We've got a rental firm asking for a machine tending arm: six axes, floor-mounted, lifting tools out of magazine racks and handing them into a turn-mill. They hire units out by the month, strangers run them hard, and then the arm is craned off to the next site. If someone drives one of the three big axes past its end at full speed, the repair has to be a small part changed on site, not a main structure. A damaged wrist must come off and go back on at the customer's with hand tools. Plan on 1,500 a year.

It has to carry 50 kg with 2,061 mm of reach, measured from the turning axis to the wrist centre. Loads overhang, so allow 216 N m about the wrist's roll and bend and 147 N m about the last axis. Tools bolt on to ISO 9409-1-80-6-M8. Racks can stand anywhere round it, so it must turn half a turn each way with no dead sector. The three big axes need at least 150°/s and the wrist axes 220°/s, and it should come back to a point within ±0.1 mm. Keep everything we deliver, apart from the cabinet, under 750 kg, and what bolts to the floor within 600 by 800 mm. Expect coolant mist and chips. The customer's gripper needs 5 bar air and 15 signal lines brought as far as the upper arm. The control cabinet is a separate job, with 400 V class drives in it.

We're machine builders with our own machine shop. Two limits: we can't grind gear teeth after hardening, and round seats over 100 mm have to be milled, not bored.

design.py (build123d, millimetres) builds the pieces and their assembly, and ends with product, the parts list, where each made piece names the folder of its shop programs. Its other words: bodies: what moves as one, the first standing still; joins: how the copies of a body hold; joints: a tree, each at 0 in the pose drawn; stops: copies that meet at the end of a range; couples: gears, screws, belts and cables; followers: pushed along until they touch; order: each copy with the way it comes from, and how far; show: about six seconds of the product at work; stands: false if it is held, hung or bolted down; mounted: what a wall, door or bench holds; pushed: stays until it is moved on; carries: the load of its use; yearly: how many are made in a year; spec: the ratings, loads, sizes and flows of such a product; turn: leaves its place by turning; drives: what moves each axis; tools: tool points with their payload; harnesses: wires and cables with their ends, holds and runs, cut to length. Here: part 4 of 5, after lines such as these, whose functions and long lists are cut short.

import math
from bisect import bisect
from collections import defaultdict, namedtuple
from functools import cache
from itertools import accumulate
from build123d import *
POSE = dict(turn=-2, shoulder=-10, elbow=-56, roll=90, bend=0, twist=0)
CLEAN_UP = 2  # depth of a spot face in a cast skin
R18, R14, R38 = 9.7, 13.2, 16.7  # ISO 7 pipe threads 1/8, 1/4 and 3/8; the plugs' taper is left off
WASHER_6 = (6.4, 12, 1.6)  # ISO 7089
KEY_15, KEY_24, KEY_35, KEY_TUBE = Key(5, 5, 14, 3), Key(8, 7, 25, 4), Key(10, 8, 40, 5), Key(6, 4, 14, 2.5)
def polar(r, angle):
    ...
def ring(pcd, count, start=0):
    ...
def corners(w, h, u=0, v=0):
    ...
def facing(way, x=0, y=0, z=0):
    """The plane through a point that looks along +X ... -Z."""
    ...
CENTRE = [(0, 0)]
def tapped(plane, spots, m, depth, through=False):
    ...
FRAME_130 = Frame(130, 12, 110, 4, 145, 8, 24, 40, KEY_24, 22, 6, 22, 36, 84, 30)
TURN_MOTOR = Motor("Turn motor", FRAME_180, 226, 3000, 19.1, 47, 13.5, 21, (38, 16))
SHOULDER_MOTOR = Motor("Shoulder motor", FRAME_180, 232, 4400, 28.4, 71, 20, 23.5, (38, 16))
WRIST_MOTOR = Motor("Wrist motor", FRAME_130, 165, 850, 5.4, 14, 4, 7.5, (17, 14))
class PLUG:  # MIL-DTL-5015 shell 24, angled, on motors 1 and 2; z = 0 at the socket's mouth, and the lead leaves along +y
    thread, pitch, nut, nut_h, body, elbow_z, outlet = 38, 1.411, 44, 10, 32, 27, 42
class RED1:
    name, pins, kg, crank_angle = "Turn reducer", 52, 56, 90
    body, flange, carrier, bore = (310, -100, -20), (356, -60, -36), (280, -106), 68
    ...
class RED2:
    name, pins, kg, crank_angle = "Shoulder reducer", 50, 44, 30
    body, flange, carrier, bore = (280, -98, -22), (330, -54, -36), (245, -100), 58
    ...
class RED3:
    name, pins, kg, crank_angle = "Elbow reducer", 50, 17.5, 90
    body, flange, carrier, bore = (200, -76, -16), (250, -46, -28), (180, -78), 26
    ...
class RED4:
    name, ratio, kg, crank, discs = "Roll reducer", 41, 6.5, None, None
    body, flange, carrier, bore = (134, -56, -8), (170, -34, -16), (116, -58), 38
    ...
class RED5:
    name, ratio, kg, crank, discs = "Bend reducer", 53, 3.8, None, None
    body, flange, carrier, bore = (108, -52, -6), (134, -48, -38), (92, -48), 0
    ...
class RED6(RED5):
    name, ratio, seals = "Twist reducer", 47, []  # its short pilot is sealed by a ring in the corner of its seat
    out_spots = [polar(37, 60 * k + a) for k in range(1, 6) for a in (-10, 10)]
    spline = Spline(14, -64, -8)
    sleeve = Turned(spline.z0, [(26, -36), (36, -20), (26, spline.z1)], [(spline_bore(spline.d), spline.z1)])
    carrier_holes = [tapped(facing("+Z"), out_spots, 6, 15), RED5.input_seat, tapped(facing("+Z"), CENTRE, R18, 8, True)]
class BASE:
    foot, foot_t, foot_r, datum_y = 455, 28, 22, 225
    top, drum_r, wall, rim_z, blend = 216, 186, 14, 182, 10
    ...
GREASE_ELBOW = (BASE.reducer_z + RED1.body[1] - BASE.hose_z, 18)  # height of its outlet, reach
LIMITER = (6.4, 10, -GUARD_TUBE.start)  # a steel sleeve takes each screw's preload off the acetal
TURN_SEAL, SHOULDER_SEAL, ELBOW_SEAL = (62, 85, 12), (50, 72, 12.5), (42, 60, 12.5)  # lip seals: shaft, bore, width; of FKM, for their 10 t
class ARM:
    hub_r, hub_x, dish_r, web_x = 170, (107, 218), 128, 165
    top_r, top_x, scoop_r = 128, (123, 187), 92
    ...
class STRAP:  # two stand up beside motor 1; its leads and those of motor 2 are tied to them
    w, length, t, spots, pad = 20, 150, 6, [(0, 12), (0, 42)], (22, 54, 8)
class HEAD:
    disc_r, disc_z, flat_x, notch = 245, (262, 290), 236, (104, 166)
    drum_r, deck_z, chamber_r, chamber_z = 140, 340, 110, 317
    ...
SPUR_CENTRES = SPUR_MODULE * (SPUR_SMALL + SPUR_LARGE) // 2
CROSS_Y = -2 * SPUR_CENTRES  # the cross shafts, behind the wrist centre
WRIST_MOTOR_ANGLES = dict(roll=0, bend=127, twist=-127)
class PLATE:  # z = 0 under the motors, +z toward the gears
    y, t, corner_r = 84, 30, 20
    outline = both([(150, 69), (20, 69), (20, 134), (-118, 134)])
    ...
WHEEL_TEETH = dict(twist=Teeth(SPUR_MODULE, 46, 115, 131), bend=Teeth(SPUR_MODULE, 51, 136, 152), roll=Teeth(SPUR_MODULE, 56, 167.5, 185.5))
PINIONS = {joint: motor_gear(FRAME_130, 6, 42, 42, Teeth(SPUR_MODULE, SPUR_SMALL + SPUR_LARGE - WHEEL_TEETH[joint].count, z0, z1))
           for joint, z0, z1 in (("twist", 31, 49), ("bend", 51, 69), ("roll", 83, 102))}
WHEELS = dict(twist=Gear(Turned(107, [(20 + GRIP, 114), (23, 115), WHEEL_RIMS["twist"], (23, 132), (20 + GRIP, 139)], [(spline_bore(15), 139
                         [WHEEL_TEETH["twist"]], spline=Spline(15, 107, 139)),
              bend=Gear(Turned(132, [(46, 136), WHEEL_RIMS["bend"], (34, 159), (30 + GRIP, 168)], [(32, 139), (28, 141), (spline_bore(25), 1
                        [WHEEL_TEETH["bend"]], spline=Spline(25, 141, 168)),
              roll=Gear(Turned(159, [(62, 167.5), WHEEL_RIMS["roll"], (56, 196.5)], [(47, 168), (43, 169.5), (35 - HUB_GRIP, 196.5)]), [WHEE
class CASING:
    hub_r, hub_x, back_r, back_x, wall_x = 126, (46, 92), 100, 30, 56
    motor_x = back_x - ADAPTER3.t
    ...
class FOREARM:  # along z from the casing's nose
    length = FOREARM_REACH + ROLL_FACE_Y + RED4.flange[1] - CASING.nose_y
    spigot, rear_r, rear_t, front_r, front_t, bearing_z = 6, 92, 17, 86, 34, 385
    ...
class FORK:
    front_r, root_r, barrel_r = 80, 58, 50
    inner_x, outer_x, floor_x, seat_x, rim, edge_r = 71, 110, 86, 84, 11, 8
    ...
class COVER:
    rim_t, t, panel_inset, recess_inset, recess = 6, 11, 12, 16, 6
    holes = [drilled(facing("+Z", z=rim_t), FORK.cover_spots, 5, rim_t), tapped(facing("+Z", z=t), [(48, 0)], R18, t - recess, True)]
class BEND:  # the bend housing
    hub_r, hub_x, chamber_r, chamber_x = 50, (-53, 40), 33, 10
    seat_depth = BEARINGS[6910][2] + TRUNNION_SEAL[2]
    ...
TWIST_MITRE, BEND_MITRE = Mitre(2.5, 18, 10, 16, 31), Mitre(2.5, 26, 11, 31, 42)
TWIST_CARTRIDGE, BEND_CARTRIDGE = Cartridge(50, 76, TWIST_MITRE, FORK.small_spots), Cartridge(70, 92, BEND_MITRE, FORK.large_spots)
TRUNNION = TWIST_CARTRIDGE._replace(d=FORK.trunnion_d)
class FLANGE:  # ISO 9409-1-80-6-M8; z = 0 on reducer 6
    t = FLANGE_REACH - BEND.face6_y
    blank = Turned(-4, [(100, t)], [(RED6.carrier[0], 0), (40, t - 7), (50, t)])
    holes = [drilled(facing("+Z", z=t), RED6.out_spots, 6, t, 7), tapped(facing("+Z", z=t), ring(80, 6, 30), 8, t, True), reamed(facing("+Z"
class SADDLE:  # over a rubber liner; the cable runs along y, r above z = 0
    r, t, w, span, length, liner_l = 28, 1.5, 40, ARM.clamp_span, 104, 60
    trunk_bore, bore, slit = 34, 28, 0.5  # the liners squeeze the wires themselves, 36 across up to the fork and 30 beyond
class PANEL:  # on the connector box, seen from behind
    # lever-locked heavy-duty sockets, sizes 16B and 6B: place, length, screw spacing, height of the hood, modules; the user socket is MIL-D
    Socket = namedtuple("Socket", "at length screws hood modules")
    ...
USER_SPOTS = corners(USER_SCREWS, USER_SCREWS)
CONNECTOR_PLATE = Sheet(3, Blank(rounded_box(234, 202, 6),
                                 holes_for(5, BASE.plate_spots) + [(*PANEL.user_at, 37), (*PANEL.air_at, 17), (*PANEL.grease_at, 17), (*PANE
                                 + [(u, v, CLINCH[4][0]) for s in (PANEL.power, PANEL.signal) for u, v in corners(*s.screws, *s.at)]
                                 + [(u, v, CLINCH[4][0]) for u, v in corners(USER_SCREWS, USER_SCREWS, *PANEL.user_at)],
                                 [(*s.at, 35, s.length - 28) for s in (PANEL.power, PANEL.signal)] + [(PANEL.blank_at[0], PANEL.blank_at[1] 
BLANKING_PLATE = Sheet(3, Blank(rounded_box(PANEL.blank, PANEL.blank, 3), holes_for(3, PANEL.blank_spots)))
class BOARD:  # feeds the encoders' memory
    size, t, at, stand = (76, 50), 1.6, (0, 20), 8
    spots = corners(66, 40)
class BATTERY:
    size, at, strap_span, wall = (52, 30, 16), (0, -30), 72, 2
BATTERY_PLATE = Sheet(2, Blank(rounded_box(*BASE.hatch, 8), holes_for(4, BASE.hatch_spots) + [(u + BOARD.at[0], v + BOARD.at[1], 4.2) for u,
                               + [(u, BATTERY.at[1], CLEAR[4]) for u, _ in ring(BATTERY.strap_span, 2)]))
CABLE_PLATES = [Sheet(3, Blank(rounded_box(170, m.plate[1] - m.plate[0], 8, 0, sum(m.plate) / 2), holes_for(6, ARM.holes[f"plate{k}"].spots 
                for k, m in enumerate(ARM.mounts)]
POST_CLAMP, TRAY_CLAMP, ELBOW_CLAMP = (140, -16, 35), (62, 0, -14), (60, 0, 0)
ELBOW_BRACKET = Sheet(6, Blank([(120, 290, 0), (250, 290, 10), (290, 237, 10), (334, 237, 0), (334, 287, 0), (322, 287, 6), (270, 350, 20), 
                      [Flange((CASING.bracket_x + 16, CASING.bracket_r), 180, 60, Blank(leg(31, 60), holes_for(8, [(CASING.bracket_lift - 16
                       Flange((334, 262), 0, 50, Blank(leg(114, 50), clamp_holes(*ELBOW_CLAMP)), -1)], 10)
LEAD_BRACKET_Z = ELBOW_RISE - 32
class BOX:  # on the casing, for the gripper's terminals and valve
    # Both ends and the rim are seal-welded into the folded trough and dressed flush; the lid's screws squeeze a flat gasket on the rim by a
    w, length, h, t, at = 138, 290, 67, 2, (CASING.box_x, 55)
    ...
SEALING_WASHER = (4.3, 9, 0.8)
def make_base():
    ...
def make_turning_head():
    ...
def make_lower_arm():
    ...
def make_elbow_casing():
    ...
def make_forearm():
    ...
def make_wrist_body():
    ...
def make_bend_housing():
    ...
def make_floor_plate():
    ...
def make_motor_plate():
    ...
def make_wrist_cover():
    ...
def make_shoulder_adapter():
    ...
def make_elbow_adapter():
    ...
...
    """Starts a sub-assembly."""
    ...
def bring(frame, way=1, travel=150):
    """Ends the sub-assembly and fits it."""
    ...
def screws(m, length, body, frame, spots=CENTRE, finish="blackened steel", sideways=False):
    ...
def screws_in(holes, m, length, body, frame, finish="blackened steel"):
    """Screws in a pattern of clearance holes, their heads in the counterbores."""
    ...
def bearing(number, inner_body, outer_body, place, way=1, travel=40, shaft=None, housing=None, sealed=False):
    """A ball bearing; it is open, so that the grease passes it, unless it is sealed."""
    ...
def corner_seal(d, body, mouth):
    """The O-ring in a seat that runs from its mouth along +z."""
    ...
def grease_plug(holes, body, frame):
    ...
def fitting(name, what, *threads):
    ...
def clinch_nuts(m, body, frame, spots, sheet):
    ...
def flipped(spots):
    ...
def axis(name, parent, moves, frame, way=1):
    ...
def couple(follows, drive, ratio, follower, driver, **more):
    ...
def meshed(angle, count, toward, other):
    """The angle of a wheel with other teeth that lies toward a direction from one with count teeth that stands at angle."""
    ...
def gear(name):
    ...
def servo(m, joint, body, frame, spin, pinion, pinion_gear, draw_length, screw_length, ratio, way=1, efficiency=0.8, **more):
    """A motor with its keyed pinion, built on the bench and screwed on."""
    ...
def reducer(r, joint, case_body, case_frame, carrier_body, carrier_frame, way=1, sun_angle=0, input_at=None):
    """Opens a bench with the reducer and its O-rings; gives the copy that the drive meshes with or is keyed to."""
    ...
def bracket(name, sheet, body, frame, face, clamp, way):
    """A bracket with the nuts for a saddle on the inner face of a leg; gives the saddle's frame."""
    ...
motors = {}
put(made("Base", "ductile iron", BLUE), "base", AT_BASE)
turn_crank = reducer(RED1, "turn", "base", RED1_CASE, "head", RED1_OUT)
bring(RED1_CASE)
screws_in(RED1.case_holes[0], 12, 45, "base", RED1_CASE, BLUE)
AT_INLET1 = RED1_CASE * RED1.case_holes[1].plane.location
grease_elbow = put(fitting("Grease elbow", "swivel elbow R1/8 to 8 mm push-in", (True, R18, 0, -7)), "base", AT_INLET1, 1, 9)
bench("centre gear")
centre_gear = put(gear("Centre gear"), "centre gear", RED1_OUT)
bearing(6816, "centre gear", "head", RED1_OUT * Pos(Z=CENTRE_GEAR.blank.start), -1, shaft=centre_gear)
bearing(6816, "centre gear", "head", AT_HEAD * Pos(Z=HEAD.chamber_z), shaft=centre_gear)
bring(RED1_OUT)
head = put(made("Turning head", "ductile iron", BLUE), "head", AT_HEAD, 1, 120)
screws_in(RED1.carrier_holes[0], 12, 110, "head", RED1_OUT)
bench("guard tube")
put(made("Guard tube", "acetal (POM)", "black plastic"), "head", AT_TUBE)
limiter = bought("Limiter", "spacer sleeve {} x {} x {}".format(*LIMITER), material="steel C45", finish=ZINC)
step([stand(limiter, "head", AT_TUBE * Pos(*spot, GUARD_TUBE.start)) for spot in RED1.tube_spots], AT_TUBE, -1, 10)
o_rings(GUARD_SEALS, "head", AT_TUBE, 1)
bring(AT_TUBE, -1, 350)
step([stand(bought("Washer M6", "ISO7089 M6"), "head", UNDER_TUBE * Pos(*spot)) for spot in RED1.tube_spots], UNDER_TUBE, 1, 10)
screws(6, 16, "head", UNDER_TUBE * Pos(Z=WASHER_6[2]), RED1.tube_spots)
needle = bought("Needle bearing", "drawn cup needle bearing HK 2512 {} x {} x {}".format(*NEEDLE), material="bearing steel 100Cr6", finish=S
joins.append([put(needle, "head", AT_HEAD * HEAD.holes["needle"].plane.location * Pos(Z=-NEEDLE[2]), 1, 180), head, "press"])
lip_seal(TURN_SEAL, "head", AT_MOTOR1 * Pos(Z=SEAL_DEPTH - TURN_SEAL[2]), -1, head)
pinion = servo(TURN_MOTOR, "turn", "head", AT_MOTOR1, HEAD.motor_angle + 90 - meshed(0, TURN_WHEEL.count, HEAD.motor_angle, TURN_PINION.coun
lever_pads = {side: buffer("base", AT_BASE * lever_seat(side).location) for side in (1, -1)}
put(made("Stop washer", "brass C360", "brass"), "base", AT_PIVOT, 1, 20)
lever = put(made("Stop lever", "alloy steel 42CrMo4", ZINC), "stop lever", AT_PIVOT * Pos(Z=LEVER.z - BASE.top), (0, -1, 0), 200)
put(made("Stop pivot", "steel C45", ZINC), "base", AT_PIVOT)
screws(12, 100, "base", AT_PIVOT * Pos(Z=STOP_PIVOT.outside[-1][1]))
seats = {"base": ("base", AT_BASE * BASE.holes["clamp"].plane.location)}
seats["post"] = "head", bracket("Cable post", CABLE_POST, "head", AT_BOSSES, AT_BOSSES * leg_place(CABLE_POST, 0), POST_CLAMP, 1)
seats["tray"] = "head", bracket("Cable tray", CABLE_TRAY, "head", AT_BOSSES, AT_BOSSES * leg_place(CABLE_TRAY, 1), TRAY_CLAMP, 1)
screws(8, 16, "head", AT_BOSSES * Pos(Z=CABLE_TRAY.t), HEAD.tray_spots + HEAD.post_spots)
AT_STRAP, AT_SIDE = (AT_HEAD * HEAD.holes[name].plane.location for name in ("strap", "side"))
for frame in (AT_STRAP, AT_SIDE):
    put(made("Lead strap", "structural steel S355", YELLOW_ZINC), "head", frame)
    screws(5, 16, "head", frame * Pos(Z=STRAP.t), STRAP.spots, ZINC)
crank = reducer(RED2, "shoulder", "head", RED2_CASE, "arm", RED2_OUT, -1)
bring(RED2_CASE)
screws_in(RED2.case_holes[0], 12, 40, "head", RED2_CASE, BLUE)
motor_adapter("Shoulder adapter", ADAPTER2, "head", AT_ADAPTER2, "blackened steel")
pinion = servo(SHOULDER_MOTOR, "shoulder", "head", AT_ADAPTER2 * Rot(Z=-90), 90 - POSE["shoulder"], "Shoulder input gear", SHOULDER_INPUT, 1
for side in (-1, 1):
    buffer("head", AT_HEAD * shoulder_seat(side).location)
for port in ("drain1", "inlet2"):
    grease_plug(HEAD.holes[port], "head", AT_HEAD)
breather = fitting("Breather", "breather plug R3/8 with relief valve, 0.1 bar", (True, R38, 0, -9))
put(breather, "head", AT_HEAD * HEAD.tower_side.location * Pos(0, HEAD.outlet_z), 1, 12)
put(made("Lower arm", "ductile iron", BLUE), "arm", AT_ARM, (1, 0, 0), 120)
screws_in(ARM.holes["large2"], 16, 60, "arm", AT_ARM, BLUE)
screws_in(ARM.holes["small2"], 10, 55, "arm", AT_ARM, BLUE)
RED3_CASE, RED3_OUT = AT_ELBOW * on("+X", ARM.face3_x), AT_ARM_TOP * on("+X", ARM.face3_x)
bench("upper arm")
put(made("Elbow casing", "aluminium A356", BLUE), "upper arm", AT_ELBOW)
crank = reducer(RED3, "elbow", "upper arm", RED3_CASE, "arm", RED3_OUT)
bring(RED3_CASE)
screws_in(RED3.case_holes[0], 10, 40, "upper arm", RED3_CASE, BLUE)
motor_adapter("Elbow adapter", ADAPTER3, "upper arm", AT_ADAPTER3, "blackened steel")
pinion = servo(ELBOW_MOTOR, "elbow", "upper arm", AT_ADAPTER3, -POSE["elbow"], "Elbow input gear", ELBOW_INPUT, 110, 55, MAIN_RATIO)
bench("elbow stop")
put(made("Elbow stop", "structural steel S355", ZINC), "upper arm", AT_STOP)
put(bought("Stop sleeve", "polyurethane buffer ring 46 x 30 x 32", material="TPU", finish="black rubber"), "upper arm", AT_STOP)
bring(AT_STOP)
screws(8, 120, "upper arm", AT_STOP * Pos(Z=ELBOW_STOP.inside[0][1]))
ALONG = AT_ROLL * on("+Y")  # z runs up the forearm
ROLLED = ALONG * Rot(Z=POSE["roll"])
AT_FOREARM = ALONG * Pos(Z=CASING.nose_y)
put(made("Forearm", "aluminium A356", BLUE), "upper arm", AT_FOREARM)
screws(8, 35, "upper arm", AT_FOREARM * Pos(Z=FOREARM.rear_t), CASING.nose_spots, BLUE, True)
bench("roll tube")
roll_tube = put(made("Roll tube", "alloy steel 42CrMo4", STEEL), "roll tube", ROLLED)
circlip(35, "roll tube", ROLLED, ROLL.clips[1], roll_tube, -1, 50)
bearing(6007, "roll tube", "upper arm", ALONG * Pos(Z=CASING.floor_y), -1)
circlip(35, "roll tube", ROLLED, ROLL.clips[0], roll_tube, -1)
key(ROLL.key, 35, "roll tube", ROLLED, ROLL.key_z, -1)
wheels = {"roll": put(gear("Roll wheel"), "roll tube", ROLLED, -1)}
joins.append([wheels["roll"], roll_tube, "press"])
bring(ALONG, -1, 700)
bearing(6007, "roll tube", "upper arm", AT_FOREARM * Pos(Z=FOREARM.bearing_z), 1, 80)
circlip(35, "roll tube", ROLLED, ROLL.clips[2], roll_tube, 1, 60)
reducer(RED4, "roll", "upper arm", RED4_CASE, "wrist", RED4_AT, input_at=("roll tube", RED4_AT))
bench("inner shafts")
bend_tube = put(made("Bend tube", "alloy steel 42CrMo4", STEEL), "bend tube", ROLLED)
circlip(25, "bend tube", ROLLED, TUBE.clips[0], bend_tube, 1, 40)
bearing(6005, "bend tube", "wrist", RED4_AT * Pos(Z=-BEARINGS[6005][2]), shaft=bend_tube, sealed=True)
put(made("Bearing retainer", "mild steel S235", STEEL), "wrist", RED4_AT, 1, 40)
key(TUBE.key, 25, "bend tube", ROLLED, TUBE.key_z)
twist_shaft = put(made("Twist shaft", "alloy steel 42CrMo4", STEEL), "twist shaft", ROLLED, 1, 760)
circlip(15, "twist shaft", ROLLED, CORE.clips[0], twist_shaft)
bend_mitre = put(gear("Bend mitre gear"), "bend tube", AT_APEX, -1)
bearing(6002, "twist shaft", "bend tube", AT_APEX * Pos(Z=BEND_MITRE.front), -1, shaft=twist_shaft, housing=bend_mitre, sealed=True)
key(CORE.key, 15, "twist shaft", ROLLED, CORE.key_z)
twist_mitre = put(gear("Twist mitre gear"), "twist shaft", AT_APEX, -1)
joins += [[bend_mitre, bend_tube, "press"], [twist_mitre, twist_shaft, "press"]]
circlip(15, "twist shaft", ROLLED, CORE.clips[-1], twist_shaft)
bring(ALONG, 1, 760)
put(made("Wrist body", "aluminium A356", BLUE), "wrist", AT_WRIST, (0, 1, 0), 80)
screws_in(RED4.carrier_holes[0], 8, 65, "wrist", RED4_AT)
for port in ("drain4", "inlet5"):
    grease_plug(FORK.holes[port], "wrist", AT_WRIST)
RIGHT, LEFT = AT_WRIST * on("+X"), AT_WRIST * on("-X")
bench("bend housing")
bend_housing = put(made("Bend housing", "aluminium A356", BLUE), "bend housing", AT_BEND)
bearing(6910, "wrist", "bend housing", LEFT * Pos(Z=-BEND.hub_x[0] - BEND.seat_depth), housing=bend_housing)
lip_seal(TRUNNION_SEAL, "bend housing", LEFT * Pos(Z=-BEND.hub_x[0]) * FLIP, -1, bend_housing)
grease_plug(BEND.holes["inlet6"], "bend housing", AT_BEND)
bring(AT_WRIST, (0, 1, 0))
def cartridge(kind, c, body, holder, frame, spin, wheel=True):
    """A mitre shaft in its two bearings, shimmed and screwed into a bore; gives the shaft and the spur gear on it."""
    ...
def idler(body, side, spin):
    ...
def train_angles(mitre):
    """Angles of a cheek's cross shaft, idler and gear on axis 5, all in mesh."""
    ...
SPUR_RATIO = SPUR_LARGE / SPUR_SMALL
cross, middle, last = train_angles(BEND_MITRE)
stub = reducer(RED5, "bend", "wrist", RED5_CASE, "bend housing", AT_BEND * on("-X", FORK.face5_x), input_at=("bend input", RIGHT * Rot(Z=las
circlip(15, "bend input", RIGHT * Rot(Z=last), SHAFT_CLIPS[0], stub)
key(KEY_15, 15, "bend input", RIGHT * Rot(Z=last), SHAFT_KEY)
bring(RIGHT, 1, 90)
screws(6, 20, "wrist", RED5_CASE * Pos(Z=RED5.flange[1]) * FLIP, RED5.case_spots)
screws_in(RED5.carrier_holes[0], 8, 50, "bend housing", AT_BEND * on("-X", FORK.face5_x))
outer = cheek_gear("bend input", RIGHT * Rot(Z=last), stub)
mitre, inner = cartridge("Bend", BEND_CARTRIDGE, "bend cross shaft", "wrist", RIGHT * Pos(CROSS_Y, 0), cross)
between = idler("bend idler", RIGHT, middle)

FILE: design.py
cross, middle, last = train_angles(TWIST_MITRE)
FORWARD, TWIST_SPIN = AT_BEND * on("+Y"), 180 / TWIST_MITRE.count - last
RED6_CASE = FORWARD * Pos(Z=BEND.face6_y)
axis("twist", "bend housing", "flange", RED6_CASE)
mitre, inner = cartridge("Twist", TWIST_CARTRIDGE, "twist cross shaft", "wrist", LEFT * Pos(CROSS_Y, 0), cross)
centre_mitre, outer = cartridge("Twist", TRUNNION, "twist centre shaft", "wrist", LEFT, last)
between = idler("twist idler", LEFT, middle)
input_mitre, _ = cartridge("Twist", TWIST_CARTRIDGE, "twist input", "bend housing", FORWARD, TWIST_SPIN, False)
corner_seal(RED6.body[0], "bend housing", FORWARD * Pos(Z=BEND.front_y) * FLIP)
reducer(RED6, "twist", "bend housing", RED6_CASE, "flange", AT_FLANGE, input_at=("twist input", RED6_CASE * Rot(Z=TWIST_SPIN)))
bring(FORWARD, 1, 40)
screws_in(RED6.case_holes[0], 6, 20, "bend housing", RED6_CASE)
couple("twist centre shaft", "twist input", -1, centre_mitre, input_mitre)
couple("twist idler", "twist centre shaft", -1 / SPUR_RATIO, between, outer)
couple("twist cross shaft", "twist idler", -SPUR_RATIO, inner, between)
couple("twist shaft", "twist cross shaft", 1, twist_mitre, mitre)
grease_plug(RED6.carrier_holes[-1], "flange", AT_FLANGE)
flange = put(made("Tool flange", "steel C45", STEEL), "flange", AT_FLANGE)
screws_in(FLANGE.holes[0], 6, 20, "flange", AT_FLANGE)
for side in (RIGHT, LEFT):
    put(made("Wrist cover", "aluminium 6061-T6", BLUE), "wrist", side * Pos(Z=FORK.outer_x))
    screws_in(COVER.holes[0], 5, 16, "wrist", side * Pos(Z=FORK.outer_x), BLUE)
    grease_plug(COVER.holes[1], "wrist", side * Pos(Z=FORK.outer_x))
benches.pop()
wrist_unit = benches[-1].pop()  # it waits on its bench until the gear room is closed

# ---------------------------------------------------------------- gear room and wrist motors
# The wrist is a differential: motor 5 also turns with roll, and motor 6 with roll and with bend. Each couple names its own axis only, and motor 6's drive only bend
bench("bend wheel")
wheels["bend"] = put(gear("Bend wheel"), "bend tube", ROLLED, -1)
bearing(6906, "bend tube", "roll tube", ALONG * Pos(Z=WHEELS["roll"].blank.start), shaft=wheels["bend"])
bring(ALONG, -1, 70)
bench("twist wheel")
wheels["twist"] = put(gear("Twist wheel"), "twist shaft", ROLLED, -1)
bearing(6804, "twist shaft", "bend tube", ALONG * Pos(Z=WHEELS["bend"].blank.start), shaft=wheels["twist"])
bearing(6804, "twist shaft", "upper arm", ALONG * Pos(Z=WHEELS["twist"].blank.start), -1, shaft=wheels["twist"])
bring(ALONG, -1, 60)

AT_PLATE = ALONG * Pos(Z=PLATE.y)
for spot in PLATE.dowels:
    joins.append([put(bought("Dowel", "ISO2338 6x18"), "upper arm", AT_PLATE * Pos(*spot, PLATE.t - 9), -1, 20), "Elbow casing-1", "press"])
benches[-1].append({"put": [stand(made("Motor plate", "aluminium 6061-T6", BLUE), "upper arm", AT_PLATE)],
                    "path": [[16 * v for v in direction(ALONG, (0, 0, -1))], [300 * v for v in direction(AT_ELBOW)]]})
screws_in(PLATE.holes["screws"], 8, 30, "upper arm", AT_PLATE)
for joint, shaft_body, socket_angle, draw, r, more in (("roll", "roll tube", 270, 80, RED4, {}), ("bend", "bend tube", 180, 50, RED5, {"with": "roll"}), ("twist", "twist shaft", 180, 30, RED6, {"with": "bend"})):
    angle, large, small = WRIST_MOTOR_ANGLES[joint], WHEEL_TEETH[joint].count, PINIONS[joint].teeth[0].count
    seat = AT_PLATE * Pos(*polar(SPUR_CENTRES, angle)) * Rot(Z=socket_angle)
    corner_seal(FRAME_130.pilot, "upper arm", seat)
    pinion = servo(WRIST_MOTOR, joint, "upper arm", seat, meshed(POSE["roll"], large, angle, small) - socket_angle,
                   f"{joint.title()} pinion", PINIONS[joint], draw, 25, r.ratio * large / small, efficiency=0.72, **more)
    couple(f"{joint} rotor", shaft_body, -large / small, pinion, wheels[joint])
# The wrist goes on last, with reducer 4 and its two shafts, and comes off again by these twelve screws alone.
benches[-1].append(wrist_unit)
step(["@" + wrist_unit["group"]], ALONG, 1, 720)
screws(8, 50, "upper arm", AT_FOREARM * Pos(Z=FOREARM.length - FOREARM.front_t) * FLIP, RED4.case_spots, BLUE, True)
for port in ("inlet3", "inlet4"):
    grease_plug(CASING.holes[port], "upper arm", AT_ELBOW)
grease_plug(FOREARM.holes["port"], "upper arm", AT_FOREARM)
bring(RED3_CASE, -1, 120)
screws_in(ARM.holes["large3"], 12, 30, "arm", AT_ARM)
screws_in(ARM.holes["small3"], 10, 30, "arm", AT_ARM)
for port in ("drain2", "drain3"):
    grease_plug(ARM.holes[port], "arm", AT_ARM)

# ---------------------------------------------------------------- cable brackets
AT_BRACKET = AT_ELBOW * Rot(X=CASING.stop_angle)
AT_LEADS = AT_ELBOW * Pos(Z=LEAD_BRACKET_Z)
for k, (name, mount) in enumerate(zip(("lower", "upper"), ARM.mounts)):
    put(made(f"{name.title()} cable plate", "mild steel S235", DARK), "arm", AT_ARM * on("+X", mount.x))
    face = AT_ARM * on("+X", mount.x + CABLE_PLATES[k].t)
    screws(6, 12, "arm", face, ARM.holes[f"plate{k}"].spots)
    seats[name] = "arm", face * Pos(0, mount.clamp)
seats["elbow"] = "upper arm", bracket("Elbow bracket", ELBOW_BRACKET, "upper arm", AT_BRACKET, AT_BRACKET * leg_place(ELBOW_BRACKET, 1), ELBOW_CLAMP, (1, 0, 0))
lead_bracket = put(made("Lead bracket", "structural steel S355", DARK), "upper arm", AT_LEADS, (-1, 0, 0))
for name in ("bracket", "left"):
    screws(8, 16, "upper arm", AT_ELBOW * CASING.holes[name].plane.location * Pos(Z=ELBOW_BRACKET.t), CASING.holes[name].spots)
plugs = {}
for joint, angle in (("turn", -90), ("shoulder", 90)):
    m, frame, *_ = motors[joint]
    place = frame * on("+X", *motor_stations(m)[2]) * Rot(Z=angle)
    nut = {"male": False, "d": PLUG.thread, "pitch": PLUG.pitch, "from": [0, 0, -PLUG.nut_h], "to": [0, 0, 0]}
    piece = bought("Motor plug", "angled circular plug MIL-DTL-5015 24-10, 7 x 46 A, to 10 mm2", material="aluminium 6061-T6", finish=BLACK, grams=140, threads=[nut])
    plugs[joint] = put(piece, "head", place, 1, PLUG.nut_h + 5), place


# ---------------------------------------------------------------- elbow box
def user_socket(name, what, body, frame, length):
    socket = put(bought(name, f"circular socket MIL-DTL-5015 24-28, 24 {what}", material="aluminium 6061-T6", finish=BLACK, grams=90), body, frame, 1, 20)
    screws(4, length, body, frame * Pos(Z=3), USER_SPOTS, ZINC)
    return socket


def air_union(name, what, body, frame, t, *more):
    union = put(fitting(name, what, *more, (True, 16, 0, -20)), body, frame, 1, 25)
    put(fitting("Union nut", "bulkhead nut M16x1", (False, 16, 0, 5)), body, frame * Pos(Z=-t) * FLIP, 1, 22)
    return union


def air_port(body, frame, t):
    return air_union("Air port", "bulkhead connector Rc3/8 to 8 mm push-in", body, frame, t, (False, R38, 22, 10))


def gland(body, frame, t):
    put(fitting("Cable gland", "cable gland M20x1.5 with blind insert", (True, 20, 0, -8)), body, frame, 1, 12)
    put(fitting("Gland nut", "gland nut M20x1.5", (False, 20, 0, 4)), body, frame * Pos(Z=-t) * FLIP, 1, 10)


AT_BOX = AT_ELBOW * Pos(*BOX.at, CASING.box_z)
BOX_USER, BOX_AIR, BOX_EXHAUST = (AT_BOX * on("-X", -BOX.w / 2, y, BOX.port_h) for y in (BOX.user_y, BOX.air_y, BOX.exhaust_y))
bench("elbow box")
box = put(made("Elbow box", "structural steel S355", PALE), "upper arm", AT_BOX)
clinch_nuts(4, "upper arm", BOX_USER * Pos(Z=-BOX.t) * FLIP, USER_SPOTS, box)
box_walls = [put(made(name, "steel DC01", PALE), "upper arm", AT_BOX * on("-Y", y=y), way, 20) for name, y, way in (("Box front", BOX.length / 2, -1), ("Box back", BOX.t - BOX.length / 2, 1))]
rim = put(made("Box rim", "mild steel S235", PALE), "upper arm", AT_BOX * Pos(Z=BOX.h - BOX.rim_t), 1, 20)
joins += [[wall, box, "weld"] for wall in box_walls] + [[rim, wall, "weld"] for wall in (box, *box_walls)]  # TIG, all round
# Socket, unions and gland come with their own seals, and the screws through the floor are set in sealant; both are left off
box_socket = user_socket("Box socket", "sockets", "upper arm", BOX_USER, 8)
BOX_GLAND, *BOX_OUTLETS = (AT_BOX * on("+Y", x, BOX.length / 2, BOX.port_h) for x in (BOX.gland_x, *BOX.outlet_x))
box_union, *outlets = (air_union("Air union", "bulkhead union, 8 mm push-in, shut while no hose is in", "upper arm", frame, BOX.t) for frame in (BOX_AIR, *BOX_OUTLETS))
exhaust_port = air_port("upper arm", BOX_EXHAUST, BOX.t)
put(fitting("Silencer", "silencer R3/8, sintered bronze on a brass body", (True, R38, 0, -9)), "upper arm", BOX_EXHAUST * Pos(Z=22), 1, 12)
gland("upper arm", BOX_GLAND, BOX.t)
strip = stand(bought("Terminal strip", "terminal strip 24-way 0.5 mm2", [STRIP_THREADS], material="PA6", finish="grey plastic", grams=120), "upper arm", AT_BOX * Pos(*BOX.strip_at, BOX.t))
dog_leg(strip, AT_BOX, (0, 10, 0), (0, 0, 80))
VALVE = "double solenoid valve 5/2, 24 V 1 W, with check valve in the inlet, one common exhaust for main and pilot air, and 8 mm push-in ports"  # it keeps the grip when power or air fails
valve = put(bought("Gripper valve", VALVE, [VALVE_THREADS], material="aluminium 6061-T6", finish="aluminium", grams=160), "upper arm", AT_BOX * Pos(*BOX.valve_at, BOX.t), 1, 80)
screws(4, 10, "upper arm", AT_BOX * FLIP, flipped(BOX.strip_spots + BOX.valve_spots), ZINC)
for spot in BOX.plug_spots:
    joins.append([put(bought("Blind plug", "rubber blind grommet 9 mm", material="rubber NBR", finish="black rubber"), "upper arm", AT_BOX * Pos(*spot) * FLIP, 1, 10), box, "snap"])
bring(AT_BOX, 1, 60)
screws(6, 12, "upper arm", AT_BOX * Pos(Z=BOX.t), BOX.screw_spots)
AT_LID = AT_BOX * Pos(Z=BOX.h + BOX.gasket_gap)
put(made("Box gasket", "rubber NBR", "black rubber"), "upper arm", AT_BOX * Pos(Z=BOX.h), 1, 30)
lid = put(made("Box lid", "steel DC01", PALE), "upper arm", AT_LID, 1, 30)
step([stand(bought("Sealing washer", "NYLON M4"), "upper arm", AT_LID * Pos(*spot, BOX.lid_t)) for spot in BOX.lid_spots], AT_LID, 1, 10)
screws(4, 10, "upper arm", AT_LID * Pos(Z=BOX.lid_t + SEALING_WASHER[2]), BOX.lid_spots, ZINC)

# ---------------------------------------------------------------- harness clamps, battery, connector plate, floor plate
liners = {}  # each is slit, and is opened round the harness
for name, (body, seat) in seats.items():
    piece, bore = ("Trunk liner", SADDLE.trunk_bore) if name in ("base", "post") else ("Clamp liner", SADDLE.bore)
    liners[name] = put(bought(piece, f"split rubber cable bush {bore} x {2 * SADDLE.r}", material="rubber NBR", finish="black rubber"), body, seat, 1, 10)
    dog_leg(stand(made("Saddle", "stainless steel 304", "stainless steel"), body, seat), seat, (0, 0, 60), *[(60, -250, 0)] * (name == "elbow"))
    screws(6, 12, body, seat * Pos(Z=SADDLE.t), ring(SADDLE.span, 2))

AT_HATCH = AT_BASE * on("+X", BASE.hatch_x - BATTERY_PLATE.t, BASE.hatch_y, BASE.hatch_z)
AT_BOARD = AT_HATCH * Pos(*BOARD.at, BOARD.stand)
bench("battery plate")
hatch = put(made("Battery plate", "steel DC01", BLUE), "base", AT_HATCH)
step(posts := [stand(bought("Stand-off", f"STANDOFF M3x{BOARD.stand}"), "base", AT_HATCH * Pos(*BOARD.at) * Pos(*spot)) for spot in BOARD.spots], AT_HATCH, -1, 12)
joins.extend([post, hatch, "press"] for post in posts)
board = put(made("Battery board", "FR4", "green plastic"), "base", AT_BOARD)
screws(3, 6, "base", AT_BOARD * Pos(Z=BOARD.t), BOARD.spots, ZINC)
AT_PACK = AT_HATCH * Pos(*BATTERY.at, BATTERY_PLATE.t)
clip = put(bought("Pack clip", "moulded clip 52 x 30 with two M4 inserts", [BATTERY_THREADS], material="PA6", finish="black plastic", grams=12), "base", AT_PACK)
battery = put(bought("Battery pack", "lithium battery pack 3.6 V 5 Ah with leads", material="ABS", finish="white plastic", grams=48), "base", AT_PACK)
joins.append([clip, battery, "clamp"])
screws(4, 8, "base", AT_HATCH * Pos(*BATTERY.at) * FLIP, BATTERY_THREADS.spots, ZINC)
bring(AT_HATCH, -1, 60)
screws(4, 10, "base", AT_HATCH * FLIP, BASE.hatch_spots, ZINC)

AT_PANEL = AT_BASE * on("-Y", 0, BASE.box_back - CONNECTOR_PLATE.t, BASE.window_z)
bench("connector plate")
panel = put(made("Connector plate", "steel DC01", YELLOW_ZINC), "base", AT_PANEL * Pos(Z=-CONNECTOR_PLATE.t))
modules = {}
for name, socket, insert in (("Power", PANEL.power, "modular, 8 x 40 A and 16 x 16 A 690 V, with earth"), ("Signal", PANEL.signal, "modular, 50 x 4 A")):
    frame = AT_PANEL * Pos(*socket.at)
    clinch_nuts(4, "base", frame * Pos(Z=-CONNECTOR_PLATE.t) * FLIP, corners(*socket.screws), panel)
    put(bought(f"{name} socket", f"heavy-duty connector with levers, {insert}", material="aluminium A380", finish="#a8a294 paint", grams=3 * socket.length), "base", frame, 1, 25)
    screws(4, 10, "base", frame * Pos(Z=4), corners(*socket.screws), ZINC)
    module = bought(f"{name} module", pieces[f"{name} socket"]["bought"], material="PC", finish="grey plastic", grams=20)
    for k in range(socket.modules):
        place = frame * Pos(0, (k - (socket.modules - 1) / 2) * PANEL.module[1])
        modules[f"{name.lower()} {k + 1}"] = put(module, "base", place, -1, 35), place
clinch_nuts(4, "base", AT_PANEL * Pos(*PANEL.user_at, -CONNECTOR_PLATE.t) * FLIP, USER_SPOTS, panel)
base_socket = user_socket("User socket", "pins, with cap", "base", AT_PANEL * Pos(*PANEL.user_at), 10)
base_union = air_port("base", AT_PANEL * Pos(*PANEL.air_at), CONNECTOR_PLATE.t)
AT_STEM = AT_PANEL * Pos(*PANEL.air_at, 22)
stem = put(fitting("Hose stem", "straight connector R3/8 to 12 mm push-in", (True, R38, 0, -9)), "base", AT_STEM, 1, 12)
AT_GREASE = AT_PANEL * Pos(*PANEL.grease_at)
grease_port = air_union("Grease port", "bulkhead connector Rc1/4 to 8 mm push-in", "base", AT_GREASE, CONNECTOR_PLATE.t, (False, R14, 22, 10))
grease_plug(tapped(facing("+Z", z=22), CENTRE, R14, 12), "base", AT_GREASE)
gland("base", AT_PANEL * Pos(*PANEL.gland_at), CONNECTOR_PLATE.t)
put(made("Blanking plate", "steel DC01", YELLOW_ZINC), "base", AT_PANEL * Pos(*PANEL.blank_at), 1, 20)
screws(3, 5, "base", AT_PANEL * Pos(*PANEL.blank_at, BLANKING_PLATE.t), PANEL.blank_spots, ZINC)
clinch_nuts(6, "base", AT_PANEL, [PANEL.earth_at], panel)
earth_screw, = screws(6, 12, "base", AT_PANEL * Pos(Z=-CONNECTOR_PLATE.t) * FLIP, flipped([PANEL.earth_at]))
bring(AT_PANEL, 1, 60)
screws(5, 12, "base", AT_PANEL, BASE.plate_spots, ZINC)
for name, socket in (("Power", PANEL.power), ("Signal", PANEL.signal)):
    # the hood belongs to the cabinet's cable and is held by the socket's levers; the two count as one unit
    put(bought(f"{name} hood", pieces[f"{name} socket"]["bought"], material="aluminium A380", finish="#b8b0a0 paint", grams=4 * socket.hood), "base", AT_PANEL * Pos(*socket.at, 28))
UNDER_DRUM = AT_BASE * BASE.holes["cover"].plane.location
put(made("Base cover", "galvanised steel DX51D", ZINC), "base", UNDER_DRUM, 1, 20)
screws(5, 12, "base", UNDER_DRUM * Pos(Z=BASE.cover_t), BASE.cover_spots, ZINC)
# On site the plate is anchored first and the finished arm is lowered on to it; here the plate comes to the arm
bench("floor plate")
floor_plate = put(made("Floor plate", "mild steel S235", BLUE), "base", Location())
for spot in BASE.dowel_spots:
    joins.append([put(bought("Base dowel", "ISO2338 {}x{}".format(*BASE.dowel)), "base", AT_BASE * Pos(*spot, -BASE.dowel[1] / 2), 1, 20), floor_plate, "press"])
bring(AT_BASE, -1, 60)
FOOT = AT_BASE * Pos(Z=BASE.foot_t - CLEAN_UP)
from_the_side([stand(bought("Washer M20", "ISO7089 M20"), "base", FOOT * Pos(*spot)) for spot in BASE.foot_spots], FOOT, BASE.foot_spots, 5)
screws(20, 60, "base", FOOT * Pos(Z=3), BASE.foot_spots, ZINC, True)


# ================================================================ wiring
# The controller stands in its own cabinet, with the mains breaker and the fuses of its rails, and plugs into the two heavy-duty sockets.
# Motor rails   3 x 400 V from one driver an axis in the cabinet: 13.5, 20, 8.4, 4, 4 and 4 A. U, V, W and earth of axes 1 and 2 have a 40 A power module each; the others share two of 16 A.
#               The power socket's frame earths the base.
# Brake rail    24 V, 1 A an axis, from the cabinet's brake outputs; a brake closes without current. Each signal module serves three axes, with seven pins an axis.
# Encoder rail  5 V, 0.2 A an axis, and one data pair to that axis's driver, each a screened pair. The screens end on the encoder's frame wire, which the cabinet earths.
# Memory rail   3.6 V, 1 mA an axis, from the pack behind the base's hatch, through the battery board's diode and fuse, one screened pair to each encoder.
# User lines    23 cores and earth, 24 V at 1 A, and one air hose, from the connector plate to the elbow box; cores 1 to 4 work the two coils of the gripper's valve.
# Stop          the two-channel stop buttons and the magazine's door switch open the cabinet's contactors: motor and brake rails drop.
# Axis 1        loose, fine-stranded wires and thin pairs lie greased in a wrap-round sleeve, which hangs in one free bend, clear of the cover, from the base's clamp into the guard tube.
#               A half turn twists them by 250 degrees a metre from clamp to clamp, and by 550 if the 0.33 m along the axis took it all; the stiffest bear 600.
# Renewal       the finished harness goes down the guard tube with its base ends first, one after another: six modules and two small plugs, none over 38 across, on tails longer than the tube.
# No cable crosses the wrist. The gripper, with its cable and two hoses from the box's front wall, is the user's
PHASE_WIRES = dict(turn="4 mm2", shoulder="10 mm2", elbow="2.5 mm2", roll="0.75 mm2", bend="0.75 mm2", twist="0.75 mm2")
MOTOR_WIRES = dict(U="red", V="white", W="blue", PE="green-yellow", BA="black", BB="brown")
ENCODER_PAIRS = [{"5V": "red", "0V": "black"}, {"DATA+": "blue", "DATA-": "white"}]
PAIR = {"kind": "2x0.25 screened twisted robot cable", "d": 3.2}  # thin-walled ETFE
POWER_PINS = dict(turn=(1, 0), shoulder=(2, 0), elbow=(3, 0), roll=(3, 4), bend=(4, 0), twist=(4, 4))  # module, pins before this motor's
USER_COLOURS = "white brown green yellow grey pink blue red".split()
USER_CORES = 24
SLEEVE, TAPED = "white sleeve 46", 32  # the sleeve is loose on the wires, and is taped down on them this far to each side of a clamp
HOSE = {"kind": "blue PU hose", "d": 8}
X, Y, Z = (1, 0, 0), (0, 1, 0), (0, 0, 1)


def end(copy, by, frame, at, out, **more):
    turned_too = {word: direction(frame, value) if word in ("row", "exit") else value for word, value in more.items()}
    return {"on": copy, "by": by, "at": point(frame, *at), "out": direction(frame, out), **turned_too}


def hold(frame, at, along, **how):
    return {**how, "at": point(frame, *at), "along": direction(frame, along)}


def run(frame, cover, *via):
    """Ends and holds by name, free lengths as numbers, and places in the frame where the fitter leads it."""
    return {"via": [point(frame, *v) if isinstance(v, tuple) else v for v in via], **({"cover": cover} if cover else {})}


def lead(d, colour="black"):
    return f"{colour} sleeve {d}"


def back(way):
    return tuple(-v for v in way)


ends = {name: end(panel, f"heavy-duty {pins}", place, (0, 0, PANEL.module_z[0]), back(Z), drawn=module, amps=amps, keyed="its numbered place in the frame")
        for (name, (module, place)), (pins, amps) in zip(modules.items(), [(4, 40)] * 2 + [(8, 16)] * 2 + [(25, 4)] * 2)}
USER_PAIR = {"by": "Micro-Fit 2x12", "at": point(AT_BASE, -62, -325, 136), "row": Z}  # parts the harness from the user socket, which stays on the plate
ends |= {"user": {**USER_PAIR, "out": Y, "mates": "User tail.pair"},
         "air": end(base_union, "fitting", AT_PANEL, (*PANEL.air_at, -20), back(Z)),
         "memory": {"board": board, "ref": "J3"},
         "box": end(box_socket, "M40 24", BOX_USER, (0, 0, 24), Z, after=lid),
         "box air": end(box_union, "fitting", BOX_AIR, (0, 0, 22), Z, after=lid)}
wires, cables = [], [{**HOSE, "from": "air", "to": "box air"}]
PLUG_EXITS = dict(turn=Y, shoulder=back(Y), elbow=back(Z), roll=back(Y), bend=Z, twist=Z)  # angled plugs, in the motor's frame
for k, (joint, (m, frame, stator, encoder)) in enumerate(motors.items()):
    power_at, encoder_at = motor_stations(m)[2:]
    coding = dict(exit=PLUG_EXITS[joint], keyed=f"coding key {k + 1}, and the lead's length")
    if joint in plugs:
        ends[joint] = end(stator, "M40 7", plugs[joint][1], (0, PLUG.outlet, PLUG.elbow_z), Y, drawn=plugs[joint][0], keyed=coding["keyed"])
    else:
        ends[joint] = end(stator, f"M{m.socket[0]} 7", frame, power_at, X, **coding)
    ends[f"{joint} encoder"] = end(encoder, "M17 8", frame, encoder_at, X, **coding)
    (module, before), signal, first = POWER_PINS[joint], f"signal {k // 3 + 1}", 7 * (k % 3)
    for pin, (net, colour) in enumerate(MOTOR_WIRES.items(), 1):
        source, size, amps = (f"{signal}.{first + pin}", "0.5 mm2", 1) if pin > 4 else (f"power {module}.{before + pin}", PHASE_WIRES[joint], m.amps * (pin < 4))
        wires.append([net if net == "PE" else f"{net}{k + 1}", source, f"{joint}.{pin}", f"{size} {colour} flex 600 V", amps])
    for n, pair in enumerate(ENCODER_PAIRS):
        cores = [[f"{net}_{k + 1}", str(first + pin), str(pin), colour, 0.2] for pin, (net, colour) in enumerate(pair.items(), 2 * n + 1)]
        cables.append({**PAIR, "from": signal, "to": f"{joint} encoder", "cores": cores})
    cables.append({**PAIR, "from": "memory", "to": f"{joint} encoder", "cores": [[f"BAT{k + 1}", str(2 * k + 1), "5", "orange", 0.001], ["GND", str(2 * k + 2), "6", "grey", 0.001]]})
    wires.append([f"SCREEN_{k + 1}", f"{signal}.{first + 7}", f"{joint} encoder.7", "0.25 mm2 green flex"])
user_lines = [("PE" if pin == USER_CORES else f"USER{pin}", pin, "green-yellow" if pin == USER_CORES else USER_COLOURS[(pin - 1) % 8]) for pin in range(1, USER_CORES + 1)]
wires += [[net, f"user.{pin}", f"box.{pin}", f"0.5 mm2 {colour} flex 600 V", 1] for net, pin, colour in user_lines]

holds = {name: hold(seat, (0, 0, SADDLE.r), Y, by=liners[name]) for name, (_, seat) in seats.items()}
holds["elbow clamp"] = holds.pop("elbow")
for name, way in (("tray", 1), ("lower", 1), ("upper", 1), ("elbow", -1)):
    for word, side in (("in", -way), ("out", way))[:1 + (name != "elbow")]:
        holds[f"{name} {word}"] = hold(seats[name][1], (0, side * TAPED, SADDLE.r), Y)
holds |= {"fork": hold(AT_HEAD, (14, -204, 423), (0, -1, -1)),
          "tab": hold(AT_HEAD, (113, -241, 338), X, tie="Cable tray-1"),
          "strap": hold(AT_STRAP, (0, STRAP.length - 30, STRAP.t + 11), Y, tie="Lead strap-1"),
          "side": hold(AT_SIDE, (0, STRAP.length - 14, STRAP.t + 10), (-1, -0.6, 0), tie="Lead strap-2"),
          "first tie": hold(AT_ELBOW, (-178, 160, 202), (-0.2, -1, 0), tie=lead_bracket),
          "second tie": hold(AT_ELBOW, (-247, -10, 198), back(Y), tie=lead_bracket),
          "elbow fork": hold(AT_ELBOW, (-244, 15, 45), (0.1, 1, -0.7)),
          "roll fork": hold(AT_ELBOW, (-30, -118, 290), (1, 0.5, 0.4)),
          "box fork": hold(AT_ELBOW, (-235, -58, 340), (1, 0.4, 0.8))}
runs = [*(run(AT_BASE, "ties", f"power {k + 1}", 226, (74, -320, 60 + 30 * k), "base") for k in range(PANEL.power.modules)),
        *(run(AT_BASE, "ties", f"signal {k + 1}", 212, (x, -315, 30), "base") for k, x in enumerate((-25, 25))),
        run(AT_BASE, "ties", "user", 195, (-75, -280, 150), (-40, -290, 110), "base"),
        run(AT_BASE, None, "air", 215, (4, -320, 132), "base"),
        run(AT_BASE, "ties", "memory", 240, (-70, -335, 90), "base"),
        run(AT_BASE, lead(42, "white"), "base", 722, (0, -130, 66), (0, -60, 68), (0, -10, 110), (0, 0, 180), (0, 0, 260), (0, 0, HEAD.deck_z), (3, -16, 425), (10, -75, 472), "post"),
        run(AT_HEAD, SLEEVE, "post", 55, "fork", 155, (40, -235, 365), "tab", 273, (190, -246, 340), (252, -205, 348), "tray in"),
        run(AT_HEAD, SLEEVE, "tray out", 412, (276, 40, 420), (282, 112, 510), (284, 128, 610), "lower in"),
        run(AT_ARM, SLEEVE, "lower out", 204, "upper in"),
        run(AT_ARM, SLEEVE, "upper out", 675, (316, -18, 600), (322, -30, 710), (322, 30, 785), (318, 118, 762), "elbow in"),
        *(run(AT_ARM, "tape", f"{name} in", TAPED, name, TAPED, f"{name} out") for name in ("tray", "lower", "upper")),
        run(AT_ELBOW, "tape", "elbow in", TAPED, "elbow clamp"),
        run(AT_HEAD, lead(18, "grey"), "fork", 200, (-35, -215, 410), (-95, -190, 435), "strap"),
        run(AT_HEAD, lead(14), "fork", 290, (-40, -228, 430), (-110, -222, 490), (-122, -232, 555), "turn"),
        run(AT_HEAD, lead(8, "grey"), "strap", 215, (-122, -190, 570), (-140, -192, 635), "turn encoder"),
        run(AT_HEAD, lead(17), "strap", 160, (-112, -195, 545), (-160, -195, 552), "side"),
        run(AT_HEAD, lead(17), "side", 312, (-240, -50, 460), (-205, 50, 402), "shoulder"),
        run(AT_HEAD, lead(8), "side", 300, (-244, -40, 480), "shoulder encoder"),
        run(AT_ELBOW, "braid 33", "elbow clamp", 785, (308, 328, 90), (272, 335, 148), (205, 325, 205), (125, 295, 285), (40, 275, 332), (-60, 270, 324), (-135, 258, 265), "first tie", 195, (-225, 70, 202), "second tie"),
        run(AT_ELBOW, lead(11), "first tie", 175, (-185, 85, 245), "twist"),
        run(AT_ELBOW, lead(8), "first tie", 250, (-175, 70, 225), (-150, 0, 240), "twist encoder"),
        run(AT_ELBOW, lead(11), "first tie", 160, (-180, 85, 170), "bend"),
        run(AT_ELBOW, lead(8), "first tie", 245, (-165, 70, 195), (-150, 0, 180), "bend encoder"),
        run(AT_ELBOW, lead(13, "grey"), "second tie", 222, (-246, -56, 170), (-246, -36, 95), "elbow fork", 198, (-199, 108, 8), "elbow"),
        run(AT_ELBOW, lead(8), "elbow fork", 122, (-230, 68, 12), "elbow encoder"),
        run(AT_ELBOW, lead(13), "second tie", 325, (-225, -95, 208), (-130, -128, 240), "roll fork", 200, (0, -20, 328), "roll"),
        run(AT_ELBOW, lead(8), "roll fork", 125, "roll encoder"),
        run(AT_ELBOW, lead(21, "grey"), "second tie", 238, (-262, -85, 225), (-276, -92, 288), "box fork", 117, "box"),
        run(AT_ELBOW, None, "box fork", 278, (-160, 30, 380), "box air")]
harnesses = [{"name": "Arm", "after": plugs["shoulder"][0], "ends": ends, "holds": holds, "runs": runs, "wires": wires, "cables": cables}]

harnesses.append({"name": "User tail", "after": base_socket,
                  "ends": {"socket": end(panel, "M40 24", AT_PANEL, (*PANEL.user_at, -14), back(Z), drawn=base_socket), "pair": {**USER_PAIR, "out": back(Y), "mates": "Arm.user"}},
                  "runs": [run(AT_BASE, None, "socket", 45, "pair")],
                  "wires": [[net, f"socket.{pin}", f"pair.{pin}", f"0.5 mm2 {colour} flex", 1] for net, pin, colour in user_lines]})
harnesses.append({"name": "Earth lead", "after": earth_screw,
                  "ends": {"frame": end("Power socket-1", "ferrule", AT_PANEL, (PANEL.power.at[0], -36, 0), back(Z)),
                           "earth": end(earth_screw, "ring M6", AT_PANEL, (*PANEL.earth_at, -CONNECTOR_PLATE.t), X, row=back(Z))},
                  "runs": [run(AT_BASE, None, "frame", 160, (55, -355, 50), (0, -372, 42), "earth")], "wires": [["PE", "frame.1", "earth.1", "10 mm2 green-yellow flex"]]})
AT_STRIP, AT_VALVE = (AT_BOX * Pos(*at, BOX.t) for at in (BOX.strip_at, BOX.valve_at))
harnesses.append({"name": "Box", "after": "@elbow box",
                  "ends": {"socket": end(box, "M40 24", BOX_USER, (0, 0, -14), back(Z), drawn=box_socket),
                           "strip": end(strip, "ferrule", AT_STRIP, (-BOX.strip[0] / 2, 0, 12), back(X), row=Y, pitch=5)},
                  "runs": [run(AT_BOX, None, "socket", 75, "strip")],
                  "wires": [[net, f"socket.{pin}", f"strip.{pin}", f"0.5 mm2 {colour}", 1] for net, pin, colour in user_lines]})
harnesses.append({"name": "Valve lead", "after": "@elbow box",
                  "ends": {"strip": end(strip, "ferrule", AT_STRIP, (BOX.strip[0] / 2, -50, 12), X, row=Y, pitch=5),
                           "coil": end(valve, "lead", AT_VALVE, (0, -BOX.valve[1] / 2, BOX.valve[2] - 6), back(Y), row=X, pitch=3)},
                  "runs": [run(AT_BOX, None, "coil", 163, (28, -25, 44), (55, -80, 38), "strip")],
                  "wires": [[net, f"strip.{pin}", f"coil.{pin}", f"0.25 mm2 {colour}", 0.05] for net, pin, colour in user_lines[:4]]})
harnesses.append({"name": "Valve hose", "after": "@elbow box",
                  "ends": {"union": end(box_union, "fitting", BOX_AIR, (0, 0, -20), back(Z)),
                           "port": end(valve, "fitting", AT_VALVE, (-BOX.valve[0] / 2, 0, BOX.port_h - BOX.t), back(X))},
                  "runs": [run(AT_BOX, None, "union", 55, "port")], "cables": [{**HOSE, "from": "union", "to": "port"}]})
harnesses.append({"name": "Exhaust hose", "after": "@elbow box",
                  "ends": {"port": end(valve, "fitting", AT_VALVE, (-BOX.valve[0] / 2, -22, BOX.port_h - BOX.t), back(X)),
                           "union": end(exhaust_port, "fitting", BOX_EXHAUST, (0, 0, -20), back(Z))},
                  "runs": [run(AT_BOX, None, "port", 57, "union")], "cables": [{**HOSE, "from": "port", "to": "union"}]})
for port, union, frame, side, length in zip("AB", outlets, BOX_OUTLETS, (-1, 1), (57, 55)):
    harnesses.append({"name": f"Outlet hose {port}", "after": "@elbow box",
                      "ends": {"port": end(valve, "fitting", AT_VALVE, (9 * side, BOX.valve[1] / 2, BOX.port_h - BOX.t), Y), "union": end(union, "fitting", frame, (0, 0, -20), back(Z))},
                      "runs": [run(AT_BOX, None, "port", length, "union")], "cables": [{**HOSE, "from": "port", "to": "union"}]})
harnesses.append({"name": "Shop air", "ends": {"stem": end(stem, "fitting", AT_STEM, (0, 0, 18), Z),
                                               "shop": {"by": "open", "at": point(AT_STEM, -6, -12, 130), "out": direction(AT_STEM, (0, 0.2, -1))}},
                  "runs": [run(AT_STEM, None, "stem", 114, "shop")], "cables": [{**HOSE, "d": 12, "from": "stem", "to": "shop"}]})
harnesses.append({"name": "Grease hose", "after": grease_elbow,
                  "ends": {"elbow": end(grease_elbow, "fitting", AT_INLET1, (0, GREASE_ELBOW[1], GREASE_ELBOW[0]), Y), "port": end(grease_port, "fitting", AT_GREASE, (0, 0, -20), back(Z))},
                  "runs": [run(AT_BASE, None, "elbow", 275, (80, -200, BASE.hose_z), (25, -275, BASE.hose_z), "port")], "cables": [{"kind": "clear PU hose", "d": 8, "from": "elbow", "to": "port"}]})
harnesses.append({"name": "Battery lead", "after": battery,
                  "ends": {"pack": end(battery, "lead", AT_PACK, (0, BATTERY.size[1] / 2, 14), Y, row=X, pitch=2.5), "board": {"board": board, "ref": "J1"}},
                  "runs": [run(AT_HATCH, "twisted", "pack", 55, (-8, -4, 32), "board")],
                  "wires": [["PACK1", "pack.1", "board.1", "AWG24 red", 0.001], ["GND", "pack.2", "board.2", "AWG24 black", 0.001]]})


def copies(piece, shape):
    return [place * shape for place in places[piece]]


if __name__ == "__main__":
    assembly = Compound(children=[
        *copies("Base", make_base()),  # Base
        *copies("Centre gear", make_centre_gear()),  # Centre gear
        *copies("Turning head", make_turning_head()),  # Turning head
        *copies("Guard tube", make_guard_tube()),  # Guard tube
        *copies("Turn input gear", make_turn_input_gear()),  # Turn input gear
        *copies("Stop washer", make_stop_washer()),  # Stop washer
        *copies("Stop lever", make_stop_lever()),  # Stop lever
        *copies("Stop pivot", make_stop_pivot()),  # Stop pivot
        *copies("Crush cup", make_crush_cup()),  # Crush cup
        *copies("Cable post", make_cable_post()),  # Cable post
        *copies("Cable tray", make_cable_tray()),  # Cable tray
        *copies("Lead strap", make_lead_strap()),  # Lead strap
        *copies("Shoulder adapter", make_shoulder_adapter()),  # Shoulder adapter
        *copies("Shoulder input gear", make_shoulder_input_gear()),  # Shoulder input gear
        *copies("Lower arm", make_lower_arm()),  # Lower arm
        *copies("Elbow casing", make_elbow_casing()),  # Elbow casing
        *copies("Elbow adapter", make_elbow_adapter()),  # Elbow adapter
        *copies("Elbow input gear", make_elbow_input_gear()),  # Elbow input gear
        *copies("Elbow stop", make_elbow_stop()),  # Elbow stop
        *copies("Forearm", make_forearm()),  # Forearm
        *copies("Roll tube", make_roll_tube()),  # Roll tube
        *copies("Roll wheel", make_roll_wheel()),  # Roll wheel
        *copies("Bend tube", make_bend_tube()),  # Bend tube
        *copies("Bearing retainer", make_bearing_retainer()),  # Bearing retainer
        *copies("Bend mitre gear", make_bend_mitre_gear()),  # Bend mitre gear
        *copies("Twist shaft", make_twist_shaft()),  # Twist shaft
        *copies("Twist mitre gear", make_twist_mitre_gear()),  # Twist mitre gear
        *copies("Wrist body", make_wrist_body()),  # Wrist body
        *copies("Bend housing", make_bend_housing()),  # Bend housing
        *copies("Cheek gear", make_cheek_gear()),  # Cheek gear
        *copies("Bend cartridge", make_bend_cartridge()),  # Bend cartridge
        *copies("Bend shim", make_bend_shim()),  # Bend shim
        *copies("Bend mitre shaft", make_bend_mitre_shaft()),  # Bend mitre shaft
        *copies("Idler pin", make_idler_pin()),  # Idler pin
        *copies("Idler", make_idler()),  # Idler
        *copies("Twist cartridge", make_twist_cartridge()),  # Twist cartridge
        *copies("Trunnion", make_trunnion()),  # Trunnion
        *copies("Twist shim", make_twist_shim()),  # Twist shim
        *copies("Twist mitre shaft", make_twist_mitre_shaft()),  # Twist mitre shaft
        *copies("Twist input shaft", make_twist_input_shaft()),  # Twist input shaft
        *copies("Tool flange", make_tool_flange()),  # Tool flange
        *copies("Wrist cover", make_wrist_cover()),  # Wrist cover
        *copies("Bend wheel", make_bend_wheel()),  # Bend wheel
        *copies("Twist wheel", make_twist_wheel()),  # Twist wheel
        *copies("Motor plate", make_motor_plate()),  # Motor plate
        *copies("Roll pinion", make_roll_pinion()),  # Roll pinion
        *copies("Bend pinion", make_bend_pinion()),  # Bend pinion
        *copies("Twist pinion", make_twist_pinion()),  # Twist pinion
        *copies("Lower cable plate", make_lower_cable_plate()),  # Lower cable plate
        *copies("Upper cable plate", make_upper_cable_plate()),  # Upper cable plate
        *copies("Elbow bracket", make_elbow_bracket()),  # Elbow bracket
        *copies("Lead bracket", make_lead_bracket()),  # Lead bracket
        *copies("Elbow box", make_elbow_box()),  # Elbow box
        *copies("Box front", make_box_front()),  # Box front
        *copies("Box back", make_box_back()),  # Box back
        *copies("Box rim", make_box_rim()),  # Box rim
        *copies("Box gasket", make_box_gasket()),  # Box gasket
        *copies("Box lid", make_box_lid()),  # Box lid
        *copies("Saddle", make_saddle()),  # Saddle
        *copies("Battery plate", make_battery_plate()),  # Battery plate
        *copies("Battery board", make_battery_board()),  # Battery board
        *copies("Connector plate", make_connector_plate()),  # Connector plate
        *copies("Blanking plate", make_blanking_plate()),  # Blanking plate
        *copies("Base cover", make_base_cover()),  # Base cover
        *copies("Floor plate", make_floor_plate()),  # Floor plate
        *copies("Turn reducer case", make_reducer_case(RED1)),  # Turn reducer case
        *copies("Turn reducer carrier", make_reducer_carrier(RED1)),  # Turn reducer carrier
        *copies("Turn reducer crank", make_reducer_crank(RED1)),  # Turn reducer crank
        *copies("O-ring 275", make_o_ring(275, 3)),  # O-ring 275
        *copies("Grease elbow", make_grease_elbow()),  # Grease elbow
        *copies("Limiter", make_ring(*LIMITER)),  # Limiter
        *copies("Washer M6", make_ring(*WASHER_6)),  # Washer M6
        *copies("Bearing 6816 inner", make_bearing_ring(6816, False)),  # Bearing 6816 inner
        *copies("Bearing 6816 outer", make_bearing_ring(6816, True)),  # Bearing 6816 outer
        *copies("O-ring 65", make_o_ring(64.8, 2)),  # O-ring 65
        *copies("Needle bearing", make_needle_bearing()),  # Needle bearing
        *copies("Lip seal 62", make_lip_seal(*TURN_SEAL)),  # Lip seal 62
        *copies("Turn motor stator", make_motor_stator(TURN_MOTOR)),  # Turn motor stator
        *copies("Turn motor rotor", make_motor_rotor(TURN_MOTOR)),  # Turn motor rotor
        *copies("Turn motor brake", make_motor_brake(TURN_MOTOR)),  # Turn motor brake
        *copies("Turn motor encoder", make_motor_encoder(TURN_MOTOR)),  # Turn motor encoder
        *copies("Key 10x8", make_key(KEY_35)),  # Key 10x8
        *copies("Stop pad", make_stop_pad()),  # Stop pad
        *copies("Clinch nut M6", make_clinch_nut(6)),  # Clinch nut M6
        *copies("Shoulder reducer case", make_reducer_case(RED2)),  # Shoulder reducer case
        *copies("Shoulder reducer carrier", make_reducer_carrier(RED2)),  # Shoulder reducer carrier
        *copies("Shoulder reducer discs", make_reducer_discs(RED2)),  # Shoulder reducer discs
        *copies("Shoulder reducer crank", make_reducer_crank(RED2)),  # Shoulder reducer crank
        *copies("O-ring 270", make_o_ring(270, 5.7)),  # O-ring 270
        *copies("O-ring 240", make_o_ring(240, 3)),  # O-ring 240
        *copies("Lip seal 50", make_lip_seal(*SHOULDER_SEAL)),  # Lip seal 50
        *copies("Shoulder motor stator", make_motor_stator(SHOULDER_MOTOR)),  # Shoulder motor stator
        *copies("Shoulder motor rotor", make_motor_rotor(SHOULDER_MOTOR)),  # Shoulder motor rotor
        *copies("Shoulder motor brake", make_motor_brake(SHOULDER_MOTOR)),  # Shoulder motor brake
        *copies("Shoulder motor encoder", make_motor_encoder(SHOULDER_MOTOR)),  # Shoulder motor encoder
        *copies("Grease plug 13", make_grease_plug(R14)),  # Grease plug 13
        *copies("Grease plug 17", make_grease_plug(R38)),  # Grease plug 17
        *copies("Breather", make_breather()),  # Breather
        *copies("Elbow reducer case", make_reducer_case(RED3)),  # Elbow reducer case
        *copies("Elbow reducer carrier", make_reducer_carrier(RED3)),  # Elbow reducer carrier
        *copies("Elbow reducer discs", make_reducer_discs(RED3)),  # Elbow reducer discs
